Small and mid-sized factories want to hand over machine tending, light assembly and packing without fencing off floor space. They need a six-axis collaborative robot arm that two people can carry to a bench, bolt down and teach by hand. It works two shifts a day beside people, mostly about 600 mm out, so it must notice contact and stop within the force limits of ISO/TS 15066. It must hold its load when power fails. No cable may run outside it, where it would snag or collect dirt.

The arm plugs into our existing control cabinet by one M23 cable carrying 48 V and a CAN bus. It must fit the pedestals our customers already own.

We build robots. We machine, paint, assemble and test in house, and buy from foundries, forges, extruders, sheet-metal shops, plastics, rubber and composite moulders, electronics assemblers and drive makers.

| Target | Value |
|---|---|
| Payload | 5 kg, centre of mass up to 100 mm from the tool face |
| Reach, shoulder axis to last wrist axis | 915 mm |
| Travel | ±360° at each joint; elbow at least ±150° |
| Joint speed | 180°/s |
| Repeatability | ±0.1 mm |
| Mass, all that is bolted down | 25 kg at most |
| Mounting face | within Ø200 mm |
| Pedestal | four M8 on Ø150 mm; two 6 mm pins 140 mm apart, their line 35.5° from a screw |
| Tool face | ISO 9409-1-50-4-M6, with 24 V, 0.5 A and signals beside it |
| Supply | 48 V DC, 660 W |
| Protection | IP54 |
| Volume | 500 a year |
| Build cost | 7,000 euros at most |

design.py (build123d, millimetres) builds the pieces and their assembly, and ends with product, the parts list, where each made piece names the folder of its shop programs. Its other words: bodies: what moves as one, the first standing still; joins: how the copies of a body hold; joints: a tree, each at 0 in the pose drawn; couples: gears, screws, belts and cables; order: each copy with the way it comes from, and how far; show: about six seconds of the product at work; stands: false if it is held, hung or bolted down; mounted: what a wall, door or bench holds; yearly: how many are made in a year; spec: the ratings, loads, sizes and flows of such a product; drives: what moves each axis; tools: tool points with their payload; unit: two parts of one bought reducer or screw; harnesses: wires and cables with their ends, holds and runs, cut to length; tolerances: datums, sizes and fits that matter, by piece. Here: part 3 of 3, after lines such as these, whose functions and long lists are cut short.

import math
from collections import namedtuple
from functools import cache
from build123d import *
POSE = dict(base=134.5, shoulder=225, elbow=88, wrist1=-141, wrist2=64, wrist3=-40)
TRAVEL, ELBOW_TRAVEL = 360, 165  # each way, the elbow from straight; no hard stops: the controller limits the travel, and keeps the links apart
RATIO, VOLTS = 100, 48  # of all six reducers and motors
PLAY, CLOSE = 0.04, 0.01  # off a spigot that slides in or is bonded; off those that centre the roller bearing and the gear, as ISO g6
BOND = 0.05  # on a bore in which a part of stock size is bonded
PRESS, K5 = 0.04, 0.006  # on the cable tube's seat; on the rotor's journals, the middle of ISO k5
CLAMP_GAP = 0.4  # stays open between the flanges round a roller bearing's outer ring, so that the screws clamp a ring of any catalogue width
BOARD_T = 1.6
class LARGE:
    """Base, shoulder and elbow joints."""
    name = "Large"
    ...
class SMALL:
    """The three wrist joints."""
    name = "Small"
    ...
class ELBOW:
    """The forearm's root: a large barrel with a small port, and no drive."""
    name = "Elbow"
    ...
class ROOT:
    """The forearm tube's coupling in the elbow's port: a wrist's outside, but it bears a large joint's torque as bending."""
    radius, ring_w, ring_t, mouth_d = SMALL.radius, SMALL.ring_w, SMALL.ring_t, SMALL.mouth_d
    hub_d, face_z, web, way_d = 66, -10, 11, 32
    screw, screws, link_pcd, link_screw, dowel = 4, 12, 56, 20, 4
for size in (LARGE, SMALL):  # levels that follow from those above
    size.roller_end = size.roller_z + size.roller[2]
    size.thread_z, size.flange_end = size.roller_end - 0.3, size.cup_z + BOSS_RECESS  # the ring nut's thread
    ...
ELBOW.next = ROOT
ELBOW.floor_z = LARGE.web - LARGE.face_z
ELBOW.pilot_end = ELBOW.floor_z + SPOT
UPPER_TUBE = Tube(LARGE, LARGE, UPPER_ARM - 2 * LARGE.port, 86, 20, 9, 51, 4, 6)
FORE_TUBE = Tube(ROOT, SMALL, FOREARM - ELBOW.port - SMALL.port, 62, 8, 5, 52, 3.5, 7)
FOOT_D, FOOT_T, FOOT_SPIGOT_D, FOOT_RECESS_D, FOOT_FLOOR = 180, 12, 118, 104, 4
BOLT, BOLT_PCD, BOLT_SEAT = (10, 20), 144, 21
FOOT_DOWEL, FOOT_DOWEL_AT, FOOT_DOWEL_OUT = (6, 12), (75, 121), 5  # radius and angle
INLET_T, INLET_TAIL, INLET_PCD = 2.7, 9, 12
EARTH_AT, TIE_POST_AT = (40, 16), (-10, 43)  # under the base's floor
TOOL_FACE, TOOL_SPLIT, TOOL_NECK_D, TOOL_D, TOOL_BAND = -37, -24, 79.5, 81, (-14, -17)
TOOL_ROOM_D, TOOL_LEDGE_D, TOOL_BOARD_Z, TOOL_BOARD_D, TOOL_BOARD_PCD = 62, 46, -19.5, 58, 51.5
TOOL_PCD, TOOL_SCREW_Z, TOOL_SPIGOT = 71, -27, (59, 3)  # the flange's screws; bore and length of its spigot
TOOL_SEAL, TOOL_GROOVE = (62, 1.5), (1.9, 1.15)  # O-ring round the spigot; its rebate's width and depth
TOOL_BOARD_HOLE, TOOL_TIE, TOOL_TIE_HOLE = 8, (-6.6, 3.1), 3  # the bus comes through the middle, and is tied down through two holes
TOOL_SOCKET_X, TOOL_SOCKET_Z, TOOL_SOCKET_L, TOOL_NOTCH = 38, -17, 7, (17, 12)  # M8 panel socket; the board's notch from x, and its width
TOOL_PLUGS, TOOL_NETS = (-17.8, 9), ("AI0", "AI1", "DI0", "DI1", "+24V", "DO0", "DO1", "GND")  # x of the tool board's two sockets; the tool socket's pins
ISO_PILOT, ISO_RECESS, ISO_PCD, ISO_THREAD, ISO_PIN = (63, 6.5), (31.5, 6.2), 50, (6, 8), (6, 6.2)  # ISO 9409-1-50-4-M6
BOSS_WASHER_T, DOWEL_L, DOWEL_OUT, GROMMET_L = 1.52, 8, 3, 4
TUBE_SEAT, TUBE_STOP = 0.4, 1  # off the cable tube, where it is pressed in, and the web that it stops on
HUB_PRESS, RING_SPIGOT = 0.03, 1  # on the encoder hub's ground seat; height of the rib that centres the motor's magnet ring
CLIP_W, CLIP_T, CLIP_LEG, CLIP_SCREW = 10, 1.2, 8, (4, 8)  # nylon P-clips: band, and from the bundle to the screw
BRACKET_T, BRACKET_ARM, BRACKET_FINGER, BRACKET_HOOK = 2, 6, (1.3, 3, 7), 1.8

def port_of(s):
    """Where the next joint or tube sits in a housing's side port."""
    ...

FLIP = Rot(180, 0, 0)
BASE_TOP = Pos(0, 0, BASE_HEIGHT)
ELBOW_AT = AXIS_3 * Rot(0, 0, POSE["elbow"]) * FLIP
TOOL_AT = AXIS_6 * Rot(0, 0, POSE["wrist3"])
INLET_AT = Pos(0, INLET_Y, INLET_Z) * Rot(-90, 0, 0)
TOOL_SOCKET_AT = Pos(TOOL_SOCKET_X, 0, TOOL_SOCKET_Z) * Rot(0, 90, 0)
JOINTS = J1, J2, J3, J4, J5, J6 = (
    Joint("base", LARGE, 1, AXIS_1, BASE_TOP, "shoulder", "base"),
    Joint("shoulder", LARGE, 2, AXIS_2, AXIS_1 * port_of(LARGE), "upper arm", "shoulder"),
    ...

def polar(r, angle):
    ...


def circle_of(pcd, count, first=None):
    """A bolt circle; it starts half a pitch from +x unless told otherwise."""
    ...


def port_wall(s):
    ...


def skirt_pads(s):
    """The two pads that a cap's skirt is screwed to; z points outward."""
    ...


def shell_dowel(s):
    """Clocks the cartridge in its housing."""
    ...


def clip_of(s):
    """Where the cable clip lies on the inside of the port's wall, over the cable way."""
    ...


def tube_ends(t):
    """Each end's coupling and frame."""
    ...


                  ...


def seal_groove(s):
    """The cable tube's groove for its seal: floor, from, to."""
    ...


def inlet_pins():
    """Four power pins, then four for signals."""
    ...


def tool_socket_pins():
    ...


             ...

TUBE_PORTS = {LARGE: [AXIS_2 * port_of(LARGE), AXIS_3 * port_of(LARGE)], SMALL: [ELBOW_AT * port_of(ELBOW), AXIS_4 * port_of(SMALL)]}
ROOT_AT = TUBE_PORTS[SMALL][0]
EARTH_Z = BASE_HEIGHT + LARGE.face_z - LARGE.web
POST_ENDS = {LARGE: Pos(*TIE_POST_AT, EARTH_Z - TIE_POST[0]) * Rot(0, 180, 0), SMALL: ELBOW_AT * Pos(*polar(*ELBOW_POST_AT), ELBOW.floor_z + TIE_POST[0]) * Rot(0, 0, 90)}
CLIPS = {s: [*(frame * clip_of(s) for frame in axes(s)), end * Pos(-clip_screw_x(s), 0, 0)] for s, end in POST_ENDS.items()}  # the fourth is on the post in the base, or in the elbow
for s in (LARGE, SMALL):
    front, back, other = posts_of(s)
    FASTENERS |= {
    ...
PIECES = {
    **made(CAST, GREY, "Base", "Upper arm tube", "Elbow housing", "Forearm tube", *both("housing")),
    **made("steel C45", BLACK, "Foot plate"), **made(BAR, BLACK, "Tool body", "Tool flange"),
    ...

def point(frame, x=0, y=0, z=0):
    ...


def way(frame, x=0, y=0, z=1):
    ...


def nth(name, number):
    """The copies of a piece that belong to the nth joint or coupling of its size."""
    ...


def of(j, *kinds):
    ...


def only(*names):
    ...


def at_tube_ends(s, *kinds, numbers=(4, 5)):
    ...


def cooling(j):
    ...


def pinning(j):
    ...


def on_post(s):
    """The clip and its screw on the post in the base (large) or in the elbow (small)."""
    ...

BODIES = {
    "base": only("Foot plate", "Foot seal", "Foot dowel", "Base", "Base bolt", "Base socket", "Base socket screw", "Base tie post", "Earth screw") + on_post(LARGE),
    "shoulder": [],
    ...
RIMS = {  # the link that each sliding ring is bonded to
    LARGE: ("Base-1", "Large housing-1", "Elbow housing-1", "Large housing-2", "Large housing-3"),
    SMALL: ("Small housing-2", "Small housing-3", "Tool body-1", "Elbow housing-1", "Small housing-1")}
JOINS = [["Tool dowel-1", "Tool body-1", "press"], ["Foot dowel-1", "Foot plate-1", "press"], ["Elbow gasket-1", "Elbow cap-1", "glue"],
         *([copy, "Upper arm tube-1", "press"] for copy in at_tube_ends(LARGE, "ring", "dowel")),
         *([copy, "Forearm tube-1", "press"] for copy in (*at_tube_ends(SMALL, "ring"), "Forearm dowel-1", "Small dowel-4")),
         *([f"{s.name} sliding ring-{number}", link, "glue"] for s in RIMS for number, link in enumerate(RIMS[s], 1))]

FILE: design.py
for j in JOINTS:
    BODIES[j.carrier] += of(j, "housing", "cap", "gasket", "ring", "bearing housing", "lip seal", "roller bearing outer ring", "gear housing", "circular spline", "motor housing", "motor stator",
                            "motor windings", "ball bearing outer ring", "wave washer", "rear plate", "lead bush", "brake body", "brake armature", "drive board", "cable bracket", "cable clip", "clip screw",
                            "shell dowel", "shell screw", "clamp screw", "spline screw", "plate screw", "tie screw", "brake screw", "cap screw", "sealing washer", "skirt screw",
                            "board standoff", "board screw", "bracket screw", *cooling(j))
    BODIES[j.driven] += of(j, "output flange", "dowel", "roller bearing inner ring", "inner clamp", "flexspline", "boss washer", "boss screw", "cable tube", "tube seal", "grommet", "output encoder ring",
                           "tube bearing inner ring", "link screw", "sliding ring", *pinning(j))
    BODIES[f"{j.name} rotor"] = of(j, "rotor shaft", "motor rotor", "ball bearing inner ring", "wave generator", "Oldham ring", "circlip", "brake disc", "encoder hub", "motor encoder ring",
                                   "tube bearing outer ring")
    JOINS += [[*of(j, piece, seat), "press"] for piece, seat in (("lip seal", "bearing housing"), ("dowel", "output flange"), ("grommet", "output flange"), ("lead bush", "rear plate"), ("ring", "housing"),
                                                                ("cable tube", "output flange"), ("tube seal", "cable tube"), ("shell dowel", "gear housing"), ("encoder hub", "rotor shaft"))]
    JOINS += [[pin, *of(j, "output flange"), "press"] for pin in of(j, *pinning(j))]
    JOINS += [[*of(j, piece, seat), "glue"] for piece, seat in (("motor stator", "motor housing"), ("motor rotor", "rotor shaft"), ("gasket", "cap"),
                                                               ("motor encoder ring", "encoder hub"), ("tube bearing inner ring", "cable tube"), ("output encoder ring", "cable tube"))]
    JOINS += [[ring, *of(j, "rotor shaft"), "press"] for ring in of(j, "ball bearing inner ring")]
    JOINS += [[*of(j, "thermal pad", "heat post"), "glue"]] if cooling(j) else []
    JOINS.append([of(j, "ball bearing outer ring")[0], *of(j, "motor housing"), "glue"])


def put(copies, frame, side, travel=40):
    return {"put": copies, "from": way(frame, z=side), "travel": travel}


def cartridge_steps(j):
    """A joint's drive, built on the bench. Both splines are fast before the motor comes, whose cam is turned slowly as it enters. The stator is bonded with its leads under the rear plate's hole.
    The encoder hub is pressed on behind the brake while the shaft's front end is still bare, and stands on a brass anvil, which spares its seal face."""
    def rear(*kinds, travel=130): return put(of(j, *kinds), j.frame, 1, travel)
    def front(*kinds, travel=130): return put(of(j, *kinds), j.frame, -1, travel)
    front_ball, rear_ball = map(list, zip(of(j, "ball bearing inner ring"), of(j, "ball bearing outer ring")))
    return [
        {"group": f"{j.name} shaft", "steps": [{"put": of(j, "rotor shaft")}, rear("motor rotor"), put(front_ball, j.frame, -1), put(rear_ball, j.frame, 1)]},
        {"group": f"{j.name} motor", "steps": [
            {"put": of(j, "motor housing")}, rear("motor stator", "motor windings"), put([f"@{j.name} shaft"], j.frame, 1, 90), rear("wave washer"), rear("rear plate"), rear("plate screw", "lead bush"),
            rear("brake body", "brake armature", "brake disc"), rear("brake screw"), rear("encoder hub"), front("wave generator", "Oldham ring"), front("circlip")]},
        {"group": f"{j.name} cartridge", "steps": [
            {"put": of(j, "bearing housing")}, front("lip seal"), rear("roller bearing outer ring", "roller bearing inner ring"), front("output flange"), front("dowel"), rear("cable tube"),
            front("grommet"), rear("inner clamp"), rear("gear housing"), front("clamp screw"), rear("shell dowel"), rear("circular spline"), rear("spline screw"),
            rear("flexspline"), *map(rear, pinning(j)), rear("boss washer"), rear("boss screw"), rear("tube seal"), put([f"@{j.name} motor"], j.frame, 1, 130), rear("tie screw"),
            rear("board standoff"), rear("motor encoder ring"), rear("tube bearing outer ring", "tube bearing inner ring"), rear("output encoder ring"),
            *map(rear, cooling(j)), rear("drive board"), rear("board screw")]}]


def clip_in(j):
    """The bus is clipped to the port's wall while the housing is empty."""
    return [put(of(j, kind), j.frame * clip_of(j.size), 1, 20) for kind in ("cable clip", "clip screw")]


def clip_on_post(s):
    return [put([copy], POST_ENDS[s], 1, 60) for copy in on_post(s)]


def bracket_on(j):
    """Once the bus is threaded through the joint."""
    return [put(of(j, kind), j.frame, 1, 20) for kind in ("cable bracket", "bracket screw")]


def cartridge_in(j):
    """The cartridge goes into its housing once the housing's side port is screwed fast."""
    return [put([f"@{j.name} cartridge"], j.frame, -1, 150), *(put(of(j, kind), j.frame, -1) for kind in ("shell screw", "ring"))]


def rim_steps(link):
    rings = [put([f"{s.name} sliding ring-{number}"], frame, 1) for s in RIMS for number, (rim, frame) in enumerate(zip(RIMS[s], axes(s) + TUBE_PORTS[s]), 1) if rim == link]
    return {"group": f"rimmed {link}", "steps": [{"put": [link]}, *rings]}


def link_on(j):
    return [put([f"@rimmed {RIMS[j.size][j.number - 1]}"], j.frame, -1), put(of(j, "link screw"), j.frame, -1, 30)]


def tube_steps(s, tube, dowels):
    ends = zip(TUBE_PORTS[s], dowels, at_tube_ends(s, "ring"))
    return {"group": tube, "steps": [{"put": only(tube)}, *(put([copy], port, -1) for port, *copies in ends for copy in copies)]}


def housing_on_tube(j, end, coupling):
    port = TUBE_PORTS[j.size][end]
    return [put([f"@rimmed {of(j, 'housing')[0]}"], port, -1), put(nth(f"{j.size.name} link screw", coupling), port, -1, 30), *clip_in(j)]


def cap_steps(s, number, frame):
    (lid,), seal = nth(f"{s.name} cap", number), nth(f"{s.name} gasket", number)
    return [{"group": f"sealed {lid}", "steps": [{"put": [lid]}, {"put": seal, "from": way(frame, 0.6, 0, -0.8), "travel": 60}]},
            {"put": [f"@sealed {lid}"], "path": [way(frame, 0, 0, 1.2), way(frame, -0.5, 0, 1), way(frame, 0, 0, 130)]}, *(put(nth(f"{s.name} {kind}", number), frame, 1) for kind in ("sealing washer", "cap screw")),
            *(put([screw], frame * pad, 1, 15) for screw, pad in zip(nth(f"{s.name} skirt screw", number), skirt_pads(s)))]


ORDER = [
    *(step for j in JOINTS for step in cartridge_steps(j)), *map(rim_steps, dict.fromkeys(RIMS[LARGE] + RIMS[SMALL])),
    tube_steps(LARGE, "Upper arm tube", at_tube_ends(LARGE, "dowel")), tube_steps(SMALL, "Forearm tube", ("Forearm dowel-1", "Small dowel-4")),
    {"group": "foot", "steps": [{"put": only("Foot plate")}, put(only("Foot dowel", "Foot seal"), BASE_TOP, 1)]},
    {"group": "flange", "steps": [{"put": only("Tool flange")}, put(only("Tool seal"), TOOL_AT, 1)]},
    {"put": ["@Upper arm tube"]}, *housing_on_tube(J2, 0, 4), *housing_on_tube(J3, 1, 5), *cartridge_in(J2),
    *link_on(J2), *clip_in(J1), *bracket_on(J2), *cartridge_in(J1),
    *link_on(J1), put(only("Base tie post"), BASE_TOP, -1, 90), *clip_on_post(LARGE),
    put(only("Base socket"), INLET_AT, 1), put(only("Base socket screw"), INLET_AT, 1), put(only("Earth screw"), BASE_TOP, -1, 90), *bracket_on(J1),
    put(["@foot"], BASE_TOP, -1), *({"put": [bolt], "path": [[0, 0, BOLT[1] + 2], [x, y, 0]]} for bolt, (x, y) in zip(only("Base bolt"), circle_of(BOLT_PCD, 4))),
    *cartridge_in(J3), *link_on(J3), put(["@Forearm tube"], ROOT_AT, 1), put(only("Forearm screw"), ROOT_AT, -1, 30), put(only("Elbow standoff"), ELBOW_AT, 1, 100), *clip_on_post(SMALL),
    *housing_on_tube(J4, 1, 4), *bracket_on(J3), *cartridge_in(J4),
    *link_on(J4), *clip_in(J5), *bracket_on(J4), *cartridge_in(J5),
    *link_on(J5), *clip_in(J6), *bracket_on(J5), *cartridge_in(J6),
    *link_on(J6), put(only("Tool dowel"), TOOL_AT, -1), put(only("Tool socket"), TOOL_AT * TOOL_SOCKET_AT, 1, 20),
    put(only("Tool board"), TOOL_AT, -1), put(only("Tool board screw"), TOOL_AT, -1), *bracket_on(J6), put(["@flange"], TOOL_AT, -1), put(only("Tool flange screw"), TOOL_AT, -1),
    *cap_steps(ELBOW, 1, ELBOW_AT), *(step for j in JOINTS for step in cap_steps(j.size, j.number, j.frame))]


# ---------------------------------------------------------------- wiring
# Three 48 V rails come through the base socket from the control cabinet, which holds their breakers, the braking resistor and the bus's first terminator:
#   +48V, 12.5 A (13 A breaker; 30 A for 2 s), feeds only the motors' bridges. One large axis at its rated torque and full speed takes up to 12.2 A, one wrist 2.6 A;
#     the controller slows a move that would draw more. The elbow's board passes it to the wrists through an 8 A slow fuse, where the wire steps down.
#     Where it twists, each pole is split into fine wires: 3 x AWG22 in base and shoulder (2,800 degrees a metre at full travel), 2 x AWG24 from the elbow on (3,300).
#   +48V_LOGIC, 0.55 A (1 A fuse), feeds the boards and the tool.
#   +48V_BRAKE, 0.7 A (1 A fuse), feeds only the brake coils, so no motor can feed it back.
# The cabinet's stop button cuts +48V and +48V_BRAKE: all brakes close whatever the boards do, and the gripper keeps its hold.
# Its hold-to-run release button gives +48V_BRAKE alone, so that a chosen joint can be moved by hand with the bridges dead.
# In a power cut a battery in the cabinet feeds the controller and +48V_LOGIC, and +48V_BRAKE only through that button.
# Nothing in the arm is above 48 V; earth ends on the base.
# The rails run with the CAN pair from board to board, through each joint's cable tube: +48V and GND on a power plug (J1 from the tube, J2 from the side port, J7 to the wrists),
# the rest on a control plug (J5, J6). Each section is finished and tested on the bench, the base's with its socket, and threaded plugs first.
# Each drive board makes +12 V, 1 A (gate drivers), +5 V, 2 A (the encoders' three readers, on the board itself) and +3.3 V, 0.25 A (controller, current sensing, CAN).
# Its three half bridges feed the motor through J3, and a low-side switch the brake through J4.
# The tool board makes +24 V, 0.6 A, for the tool socket, with two outputs, two digital and two analogue inputs.
MOTOR_RAIL, LOGIC_RAIL, BRAKE_RAIL, FUSED = "+48V", "+48V_LOGIC", "+48V_BRAKE", "+48V_WRISTS"
POWER_NETS, CONTROL_NETS, TOOL_BUS_NETS = ("GND", MOTOR_RAIL), (LOGIC_RAIL, BRAKE_RAIL, "CANH", "CANL"), (LOGIC_RAIL, "GND", "CANH", "CANL")  # by pin
COLOURS = {MOTOR_RAIL: "red", "GND": "black", LOGIC_RAIL: "orange", BRAKE_RAIL: "blue", "CANH": "yellow", "CANL": "green"}
FEED = {LARGE: ("AWG22 PTFE flex", 3, 12.5), SMALL: ("AWG24 PTFE flex", 2, 7.8)}  # of +48V to a board of this size: wire, wires a pole, and amps without end
CONTROL_WIRE, CONTROL_AMPS, TOOL_BUS_AMPS = "AWG26 PTFE flex", (0.55, 0.7, 0.05, 0.05), (0.36, 0.36, 0.05, 0.05)
WRIST_FEED_LEADS = (33, 20)  # from the elbow's tie to its fused socket and its control socket
TOOL_COLOURS = ("white", "brown", "green", "yellow", "grey", "pink", "blue", "red")  # DIN 47100

TAPE_Z = {UPPER_TUBE: 66, FORE_TUBE: 59}  # from each end, where a finger reaches


def plug(j, ref):
    return {"board": of(j, "drive board")[0], "ref": ref}


def bus_plugs(j, side, power, control):
    """A board's two plugs on the lead from its tube or from its side port. Like sockets lie in parallel, so a swap does no harm."""
    more = {"keyed": "white band, on the lead from the tube"} if side == "tube" else {"keyed": "red band, on the lead from the side port", "after": of(j, "ring")[0]}
    return plug(j, power) | more, plug(j, control) | more


def port_plugs(j):
    return bus_plugs(j, "port", "J2", "J6")


def bus_ends(near, far):
    return {f"{end} {kind}": at for end, pair in (("near", near), ("far", far)) for kind, at in zip(("power", "control"), pair)}


def fork(hold, end, lengths):
    """From a hold to an end's two plugs."""
    return [[hold, length, f"{end} {kind}"] for kind, length in zip(("power", "control"), lengths)]


def numbered(points):
    return {str(k + 1): at for k, at in enumerate(points)}


def clip(s, number):
    frame = CLIPS[s][number - 1]
    return {"by": f"{s.name} cable clip-{number}", "at": point(frame, z=s.bundle_d / 2 + CLIP_T), "along": way(frame, 0, -1, 0)}


def in_port(j):
    """Where the bus leaves a side port's cable way for the clip."""
    s = j.size
    return point(j.frame, port_wall(s).origin.X + 1, 0, s.height + s.way_d / 4)


def bus_wires(s, fused=False, cups=False):
    """Each wire has a contact of its own; with cups, a pole's wires share a solder cup of the base socket."""
    wire, count, amps = FEED[s]
    return [*([f"{FUSED}>{net}" if fused and net == MOTOR_RAIL else net, f"near power.{pin}", f"far power.{POWER_NETS.index(net) + 1 if cups else pin}", f"{wire} {COLOURS[net]}", round(amps / count, 2)]
              for pin, net in enumerate(POWER_NETS * count, 1)),
            *([net, f"near control.{pin}", f"far control.{pin}", f"{CONTROL_WIRE} {COLOURS[net]}", load] for pin, (net, load) in enumerate(zip(CONTROL_NETS, CONTROL_AMPS), 1))]


def bus(j, after, far, route, runs, wires, **holds):
    """The section that twists in a joint: from its board over the tie on the axis, and down its tube to a hold on the next link."""
    s, (free, *onward) = j.size, route
    tie = {"tie": of(j, "cable bracket")[0], "at": point(j.frame, z=s.board_z + BOARD_T + BRACKET_T + BRACKET_FINGER[2] / 2), "along": way(j.frame), "after": of(j, "bracket screw")[0]}
    return {"name": f"Bus through {j.name}", "after": after, "holds": {"tie": tie, **holds}, "wires": wires,
            "ends": bus_ends(bus_plugs(j, "tube", "J7" if j is J3 else "J1", "J5"), far),
            "runs": [*fork("tie", "near", WRIST_FEED_LEADS if j is J3 else s.tie_leads), ["tie", free, point(j.frame, z=s.stack_z), point(j.frame, z=s.nose_z), *onward], *runs]}


def bus_to_port(j, then, free):
    return bus(j, of(then, "clip screw")[0], port_plugs(then), [free, in_port(then), "clip"], fork("clip", "far", then.size.clip_leads), bus_wires(then.size), clip=clip(then.size, then.number))


def base_harnesses():
    (earth, _, *power), control = ([point(INLET_AT, x, y, -INLET_TAIL) for x, y in pins] for pins in inlet_pins())
    cups = {"on": "Base socket-1", "by": "solder", "out": way(INLET_AT, z=-1)}
    ends = [cups | {"at": [sum(v) / len(pins) for v in zip(*pins)], "pins": numbered(pins)} for pins in (power, control)]
    return [bus(J1, "Base socket-1", ends, [210, "post"], fork("post", "far", (32, 32)), bus_wires(LARGE, cups=True), post=clip(LARGE, 4)),
            {"name": "Earth lead", "after": "Base socket-1", "runs": [["socket", 75, "lug"]], "wires": [["PE", "socket.1", "lug.1", "AWG16 green-yellow"]],
             "ends": {"socket": cups | {"at": earth}, "lug": {"on": "Base-1", "by": "ring M4", "at": [*EARTH_AT, EARTH_Z], "out": [-0.6, 0.8, 0], "row": [0, 0, -1], "after": "Earth screw-1"}}}]


def tapes(t, tube, port):
    """Two strips that hold the bus to an arm tube's wall."""
    x = t.d / 2 - t.wall - t.offset - t.end.bundle_d / 2 - 0.4
    return {name: {"by": "tape", "on": tube, "at": point(port, x, 0, z), "along": way(port)} for name, z in (("low", TAPE_Z[t]), ("high", t.length - TAPE_Z[t]))}


def upper_arm_harness():
    return {"name": "Bus through upper arm", "after": of(J3, "clip screw")[0], "ends": bus_ends(port_plugs(J2), port_plugs(J3)), "wires": bus_wires(LARGE),
            "holds": {"near clip": clip(LARGE, J2.number), **tapes(UPPER_TUBE, "Upper arm tube-1", TUBE_PORTS[LARGE][0]), "far clip": clip(LARGE, J3.number)},
            "runs": [*fork("near clip", "near", LARGE.clip_leads), {"via": ["near clip", 134, in_port(J2), "low", 149, "high", 134, in_port(J3), "far clip"], "cover": "braid"},
                     *fork("far clip", "far", LARGE.clip_leads)]}


def forearm_harness():
    """It twists between the elbow's bracket and the clip on a standoff, and runs in braid through the forearm."""
    runs = [{"via": ["post", 109, point(ROOT_AT, z=ROOT.face_z), "low", 149, "high", 110, in_port(J4), "clip"], "cover": "braid"}, *fork("clip", "far", SMALL.clip_leads)]
    return bus(J3, of(J4, "clip screw")[0], port_plugs(J4), [200, "post"], runs, bus_wires(SMALL, fused=True), post=clip(SMALL, 4), clip=clip(SMALL, J4.number), **tapes(FORE_TUBE, "Forearm tube-1", ROOT_AT))


def tool_harness():
    """The tool takes no motor or brake rail."""
    anchor = {"tie": "Tool board-1", "at": point(TOOL_AT, TOOL_TIE[0], 0, TOOL_BOARD_Z - BOARD_T - 1.8), "along": way(TOOL_AT, 1, 0, 0)}
    wires = [[net, "near power.1" if net == "GND" else f"near control.{pin}", f"far power.{pin}", f"{CONTROL_WIRE} {COLOURS[net]}", load] for pin, (net, load) in enumerate(zip(TOOL_BUS_NETS, TOOL_BUS_AMPS), 1)]
    return bus(J6, "Tool board-1", [{"board": "Tool board-1", "ref": "J1"}], [122, point(TOOL_AT, z=TOOL_BOARD_Z), "anchor"], fork("anchor", "far", [4]), wires, anchor=anchor)


def tool_leads():
    socket = TOOL_AT * TOOL_SOCKET_AT * Pos(0, 0, -TOOL_SOCKET_L)
    return {"name": "Tool socket leads", "after": "Tool board-1", "runs": [["socket", 19, "board"]],
            "ends": {"socket": {"on": "Tool socket-1", "by": "lead", "at": point(socket), "out": way(socket, z=-1), "pins": numbered(point(socket, x, y) for x, y in tool_socket_pins())},
                     "board": {"board": "Tool board-1", "ref": "J2", "fitted_in_place": True}},
            "wires": [[net, f"socket.{pin}", f"board.{pin}", f"AWG28 PTFE {colour}", 0.6 if pin > 4 else 0.01] for pin, (net, colour) in enumerate(zip(TOOL_NETS, TOOL_COLOURS), 1)]}


def motor_leads(j):
    s = j.size
    root = j.frame * Pos(*polar(s.lead_r, s.lead_angle), s.stack_z + s.stack + s.winding)
    return {"name": f"{j.name.capitalize()} motor leads", "after": of(j, "drive board")[0], "runs": [["coils", s.motor_lead, point(root, z=s.plate_t + 1), "drive"]],
            "ends": {"coils": {"on": of(j, "motor windings")[0], "by": "lead", "at": point(root), "out": way(root), "pins": numbered(point(root, x, y) for x, y in circle_of(s.lead_hole / 3, 3))},
                     "drive": plug(j, "J3") | {"fitted_in_place": True}},
            "wires": [[net, f"coils.{pin}", f"drive.{pin}", f"{s.motor_wire} {colour}", s.amps] for pin, (net, colour) in enumerate(zip("UVW", ("red", "white", "black")), 1)]}


def brake_leads(j):
    s = j.size
    root = j.frame * Rot(0, 0, s.brake_lead_angle) * Pos(s.brake_d / 2, 0, s.brake_z + 7)
    return {"name": f"{j.name.capitalize()} brake leads", "after": of(j, "drive board")[0], "runs": [["coil", s.brake_lead, "drive"]],
            "ends": {"coil": {"on": of(j, "brake body")[0], "by": "lead", "at": point(root), "out": way(root, 1, 0, 0), "row": way(root), "pitch": 1}, "drive": plug(j, "J4")},
            "wires": [[net, f"coil.{pin}", f"drive.{pin}", "AWG28 PTFE blue", round(s.brake_watts / VOLTS, 2)] for pin, net in enumerate((BRAKE_RAIL, "BRAKE"), 1)]}


HARNESSES = [
    *base_harnesses(),
    bus_to_port(J2, J1, 193),
    upper_arm_harness(),
    forearm_harness(),
    bus_to_port(J4, J5, 142),
    bus_to_port(J5, J6, 142),
    tool_harness(),
    tool_leads(),
    *(leads(j) for j in JOINTS for leads in (motor_leads, brake_leads))]

STRAIGHT = 180 - POSE["elbow"]
# A large reducer, sold as 87 N m at 2,000 rpm, bears 140 N m on average and 204 in peaks; its motor gives 133 N m through it, a small one 29.
RATED = {"base": 110, "shoulder": 120, "elbow": 70, "wrist 1": 25, "wrist 2": 25, "wrist 3": 25}  # N m
OVER = {"shoulder": -67, "elbow": -9, "wrist 1": -71, "wrist 2": 26}
DIP = [{"move": {"shoulder": -85, "elbow": -15, "wrist 1": -96}, "seconds": 0.5}, {"move": OVER, "seconds": 0.5}]


def fit(d, z, size, position=0.03):
    """A round face about the piece's z."""
    return {"at": [0, d / 2, z], "size": size, "position": position, "ra": 0.8}


def register(d, z, size):
    """The round face that the others run true to."""
    return {"at": [0, d / 2, z], "size": size, "ra": 0.8}


def level(d, z, band):
    """A flat face square to the piece's z."""
    return {"at": [0, -d / 2, z], "place": band}


def dowel_hole(at, z, frame=Location()):
    return {"at": point(frame, *at, z), "size": "H7", "position": 0.1}


def drawing(*features, datums=()):
    """Datums: (diameter, z) on the face that the piece seats on, and on its register."""
    return {"general": "ISO 2768-mK", "features": list(features)} | ({"datums": [[0, -d / 2, z] for d, z in datums]} if datums else {})


def socket_fit(s, frame):
    return {"at": point(frame, 0, s.hub_d / 2, s.face_z + 1), "size": "H7"}


def tube_drawing(t):
    return drawing(*({"at": point(frame, 0, (s.hub_d - PLAY) / 2, s.face_z + 1), "size": "js8"} for s, frame in tube_ends(t)),
                   *(dowel_hole((s.link_pcd / 2, 0), s.face_z + 2, frame) for s, frame in tube_ends(t)))


TOLERANCES = {
    "Tool flange": drawing(register(ISO_RECESS[0], TOOL_FACE + 3, "H7"), fit(ISO_PILOT[0], TOOL_FACE + 3, "h8"), {"at": [ISO_PCD / 2, 0, TOOL_FACE + 3], "size": "H7", "position": 0.05},  # ISO 9409-1
                           fit(TOOL_ROOM_D - PLAY, TOOL_SPLIT + 2, "js7"), datums=[(ISO_PCD, TOOL_FACE), (ISO_RECESS[0], TOOL_FACE + 3)]),
    "Tool body": drawing(socket_fit(SMALL, Location()), fit(TOOL_ROOM_D, TOOL_SPLIT + 2, "H7"), level(TOOL_ROOM_D + TOOL_GROOVE[0], TOOL_SPLIT + TOOL_GROOVE[1], 0.05),
                         dowel_hole((-TOOL_PCD / 2, 0), TOOL_SPLIT + 2), datums=[(TOOL_PCD + 5, TOOL_SPLIT)]),
    "Foot plate": drawing(fit(FOOT_SPIGOT_D - 0.1, FOOT_T + 1, "js8", 0.05), dowel_hole(polar(*FOOT_DOWEL_AT), FOOT_T - 2)),
    "Base": drawing(socket_fit(LARGE, BASE_TOP), {"at": [*polar(FOOT_SPIGOT_D / 2, 45), FOOT_T + 1], "size": "H8"}),
    "Elbow housing": drawing(socket_fit(LARGE, FLIP), socket_fit(ROOT, port_of(ELBOW))),
    "Upper arm tube": tube_drawing(UPPER_TUBE),
    "Forearm tube": tube_drawing(FORE_TUBE)}
for s in (LARGE, SMALL):
    (bore, outside, *_), (front, rear), land = s.roller, s.ball_z, s.spline_d - 1
    TOLERANCES |= {f"{s.name} {kind}": entry for kind, entry in {
        "housing": drawing(fit(s.pilot_d, s.seat_z + 3, "H7"), socket_fit(s, port_of(s))),
        "output flange": drawing(register(bore - CLOSE, 0, "h6"), fit(s.hub_d - PLAY, s.nose_z, "js7"), fit(s.tube_d - TUBE_SEAT, 0, "H7", 0.025),
                                 fit(s.boss_d, s.cup_z + 1, "H6", 0.025), level(s.boss_d - 1, s.cup_z, 0.05), dowel_hole((s.link_pcd / 2, 0), s.face_z + 2),
                                 *({"at": [x, y, s.cup_z - 2], "size": "H12", "position": 0.1} for x, y in boss_pins(s)),
                                 level(s.way_d + 4, s.face_z, 0.05), level(s.tube_bore + 0.8, s.nose_z + GROMMET_L + TUBE_STOP, 0.05), datums=[(bore + 4, s.roller_z), (bore - CLOSE, 0)]),
        "encoder hub": drawing(register(s.tube_ball[1], s.hub_z + 2, "H6"), fit(s.encoder_d[1] - PLAY, s.ring_z + 0.5, "js7"), level(s.encoder_d[1] + 3, s.ring_z, 0.05),
                               datums=[(s.ball[0] - 0.6, s.hub_z), (s.tube_ball[1], s.hub_z + 2)]),
        "cable tube": drawing(fit(s.tube_d - TUBE_SEAT + PRESS, 0, "js7"), fit(s.tube_ball[0] - PLAY / 2, s.ring_z, "js6"), level(s.tube_d - 0.2, s.tube_ball_z, 0.05),
                              level(s.tube_d - 0.2, seal_groove(s)[1], 0.05)),
        "bearing housing": drawing(register(outside, s.roller_z + 3, "H7"), fit(s.seal_d, s.nose_z + 2, "H8"), level(outside + 3, s.split_z, 0.05), datums=[(outside - 3, s.roller_z), (outside, s.roller_z + 3)]),
        "gear housing": drawing(register(outside, s.roller_end - 1, "H6"), fit(s.spline_d, s.spline_z + 1, "H6"), fit(s.pilot_d - PLAY, s.seat_z + 3, "js7"), level(outside + 3, s.split_z + CLAMP_GAP, 0.05),
                                level(s.pilot_d + 1, s.seat_z, 0.05), level(land, s.spline_z, 0.05), dowel_hole(shell_dowel(s), s.seat_z - 2), datums=[(outside - 3, s.roller_end), (outside, s.roller_end - 1)]),
        "motor housing": drawing(fit(s.ball[1] + PLAY / 2, front + 2, "H6", 0.025), register(s.spline_d, s.spline_end - 1, "H6"), fit(s.stator_d + BOND, s.stack_z + 3, "H7"),
                                 level(s.ball[1] - 2, front, 0.05), level(s.stator_d + 1.5, s.motor_end, 0.05), datums=[(land, s.spline_end), (s.spline_d, s.spline_end - 1)]),
        "rear plate": drawing(fit(s.ball[1], rear + 2, "H7", 0.025), register(s.stator_d + BOND - PLAY / 2, s.plate_z + 1, "js6"), level(s.collar_d - 2, s.brake_z, 0.05),
                              datums=[(s.stator_d + 1.5, s.motor_end), (s.stator_d + BOND - PLAY / 2, s.plate_z + 1)]),
        "rotor shaft": drawing(register(s.ball[0] + K5, front + 2, "js5"), fit(s.ball[0] + K5, rear + 2, "js5", 0.01), fit(s.rotor_bore - PLAY, s.stack_z + 3, "js7"),
                               fit(s.tube_ball[1] + HUB_PRESS, s.hub_z + 2, "js5", 0.01), {"at": [s.ball[0] / 2 - 0.3, 0, s.hub_z], "place": 0.05},
                               *({"at": [0, side * s.flats / 2, z + 2], "place": 0.02} for side in (1, -1) for z in (s.cam_z, s.brake_z)),
                               level(s.shaft_bore + 1.2, s.shaft_z, 0.1), datums=[(s.ball[0] + 1, front + s.ball[2]), (s.ball[0] + K5, front + 2)])}.items()}

product = {
    "name": "Six-axis collaborative robot arm",
    "yearly": 500,
    "pieces": PIECES,
    "bodies": BODIES,
    "joins": JOINS,
    "joints": [
        *({"name": j.name, "type": "hinge", "on": on, "moves": moves, "at": point(j.frame), "axis": way(j.frame),
           "range": [STRAIGHT - ELBOW_TRAVEL, STRAIGHT + ELBOW_TRAVEL] if j is J3 else [-TRAVEL, TRAVEL]} for j, on, moves in zip(JOINTS, BODIES, list(BODIES)[1:])),
        *({"name": f"{j.name} rotor", "type": "hinge", "on": j.carrier, "moves": f"{j.name} rotor", "at": point(j.frame, z=j.size.stack_z), "axis": way(j.frame)} for j in JOINTS)],
    "couples": [{"follows": f"{j.name} rotor", "drive": j.name, "ratio": RATIO if j in (J1, J2) else -RATIO, "between": of(j, "wave generator", "flexspline"), "unit": True} for j in JOINTS],
    "drives": [{"joint": j.name, "by": of(j, "motor stator", "motor rotor"), "rated": RATED[j.name], "peak": j.size.peak, "speed": 180, "brake": True} for j in JOINTS],
    "tools": [{"on": "Tool flange-1", "at": point(TOOL_AT, z=TOOL_FACE), "payload_kg": 5}],
    "harnesses": HARNESSES,
    "tolerances": TOLERANCES,
    "order": ORDER,
    "show": [
        {"move": OVER | {"wrist 3": -180}, "seconds": 1.2}, *DIP,
        {"move": {"base": 110, "wrist 3": 180}, "seconds": 2}, *DIP,
        {"move": {j.name: 0 for j in JOINTS}, "seconds": 1.2}],
    "stands": False,
    "mounted": ["Foot plate-1"],
    "spec": {"grams": 20500 + 1800, "volts": 48, "watts": 660, "ip": 54, "mates": [["Tool flange-1", "PCD 50"]]},  # grams: the arm, and its foot plate
}
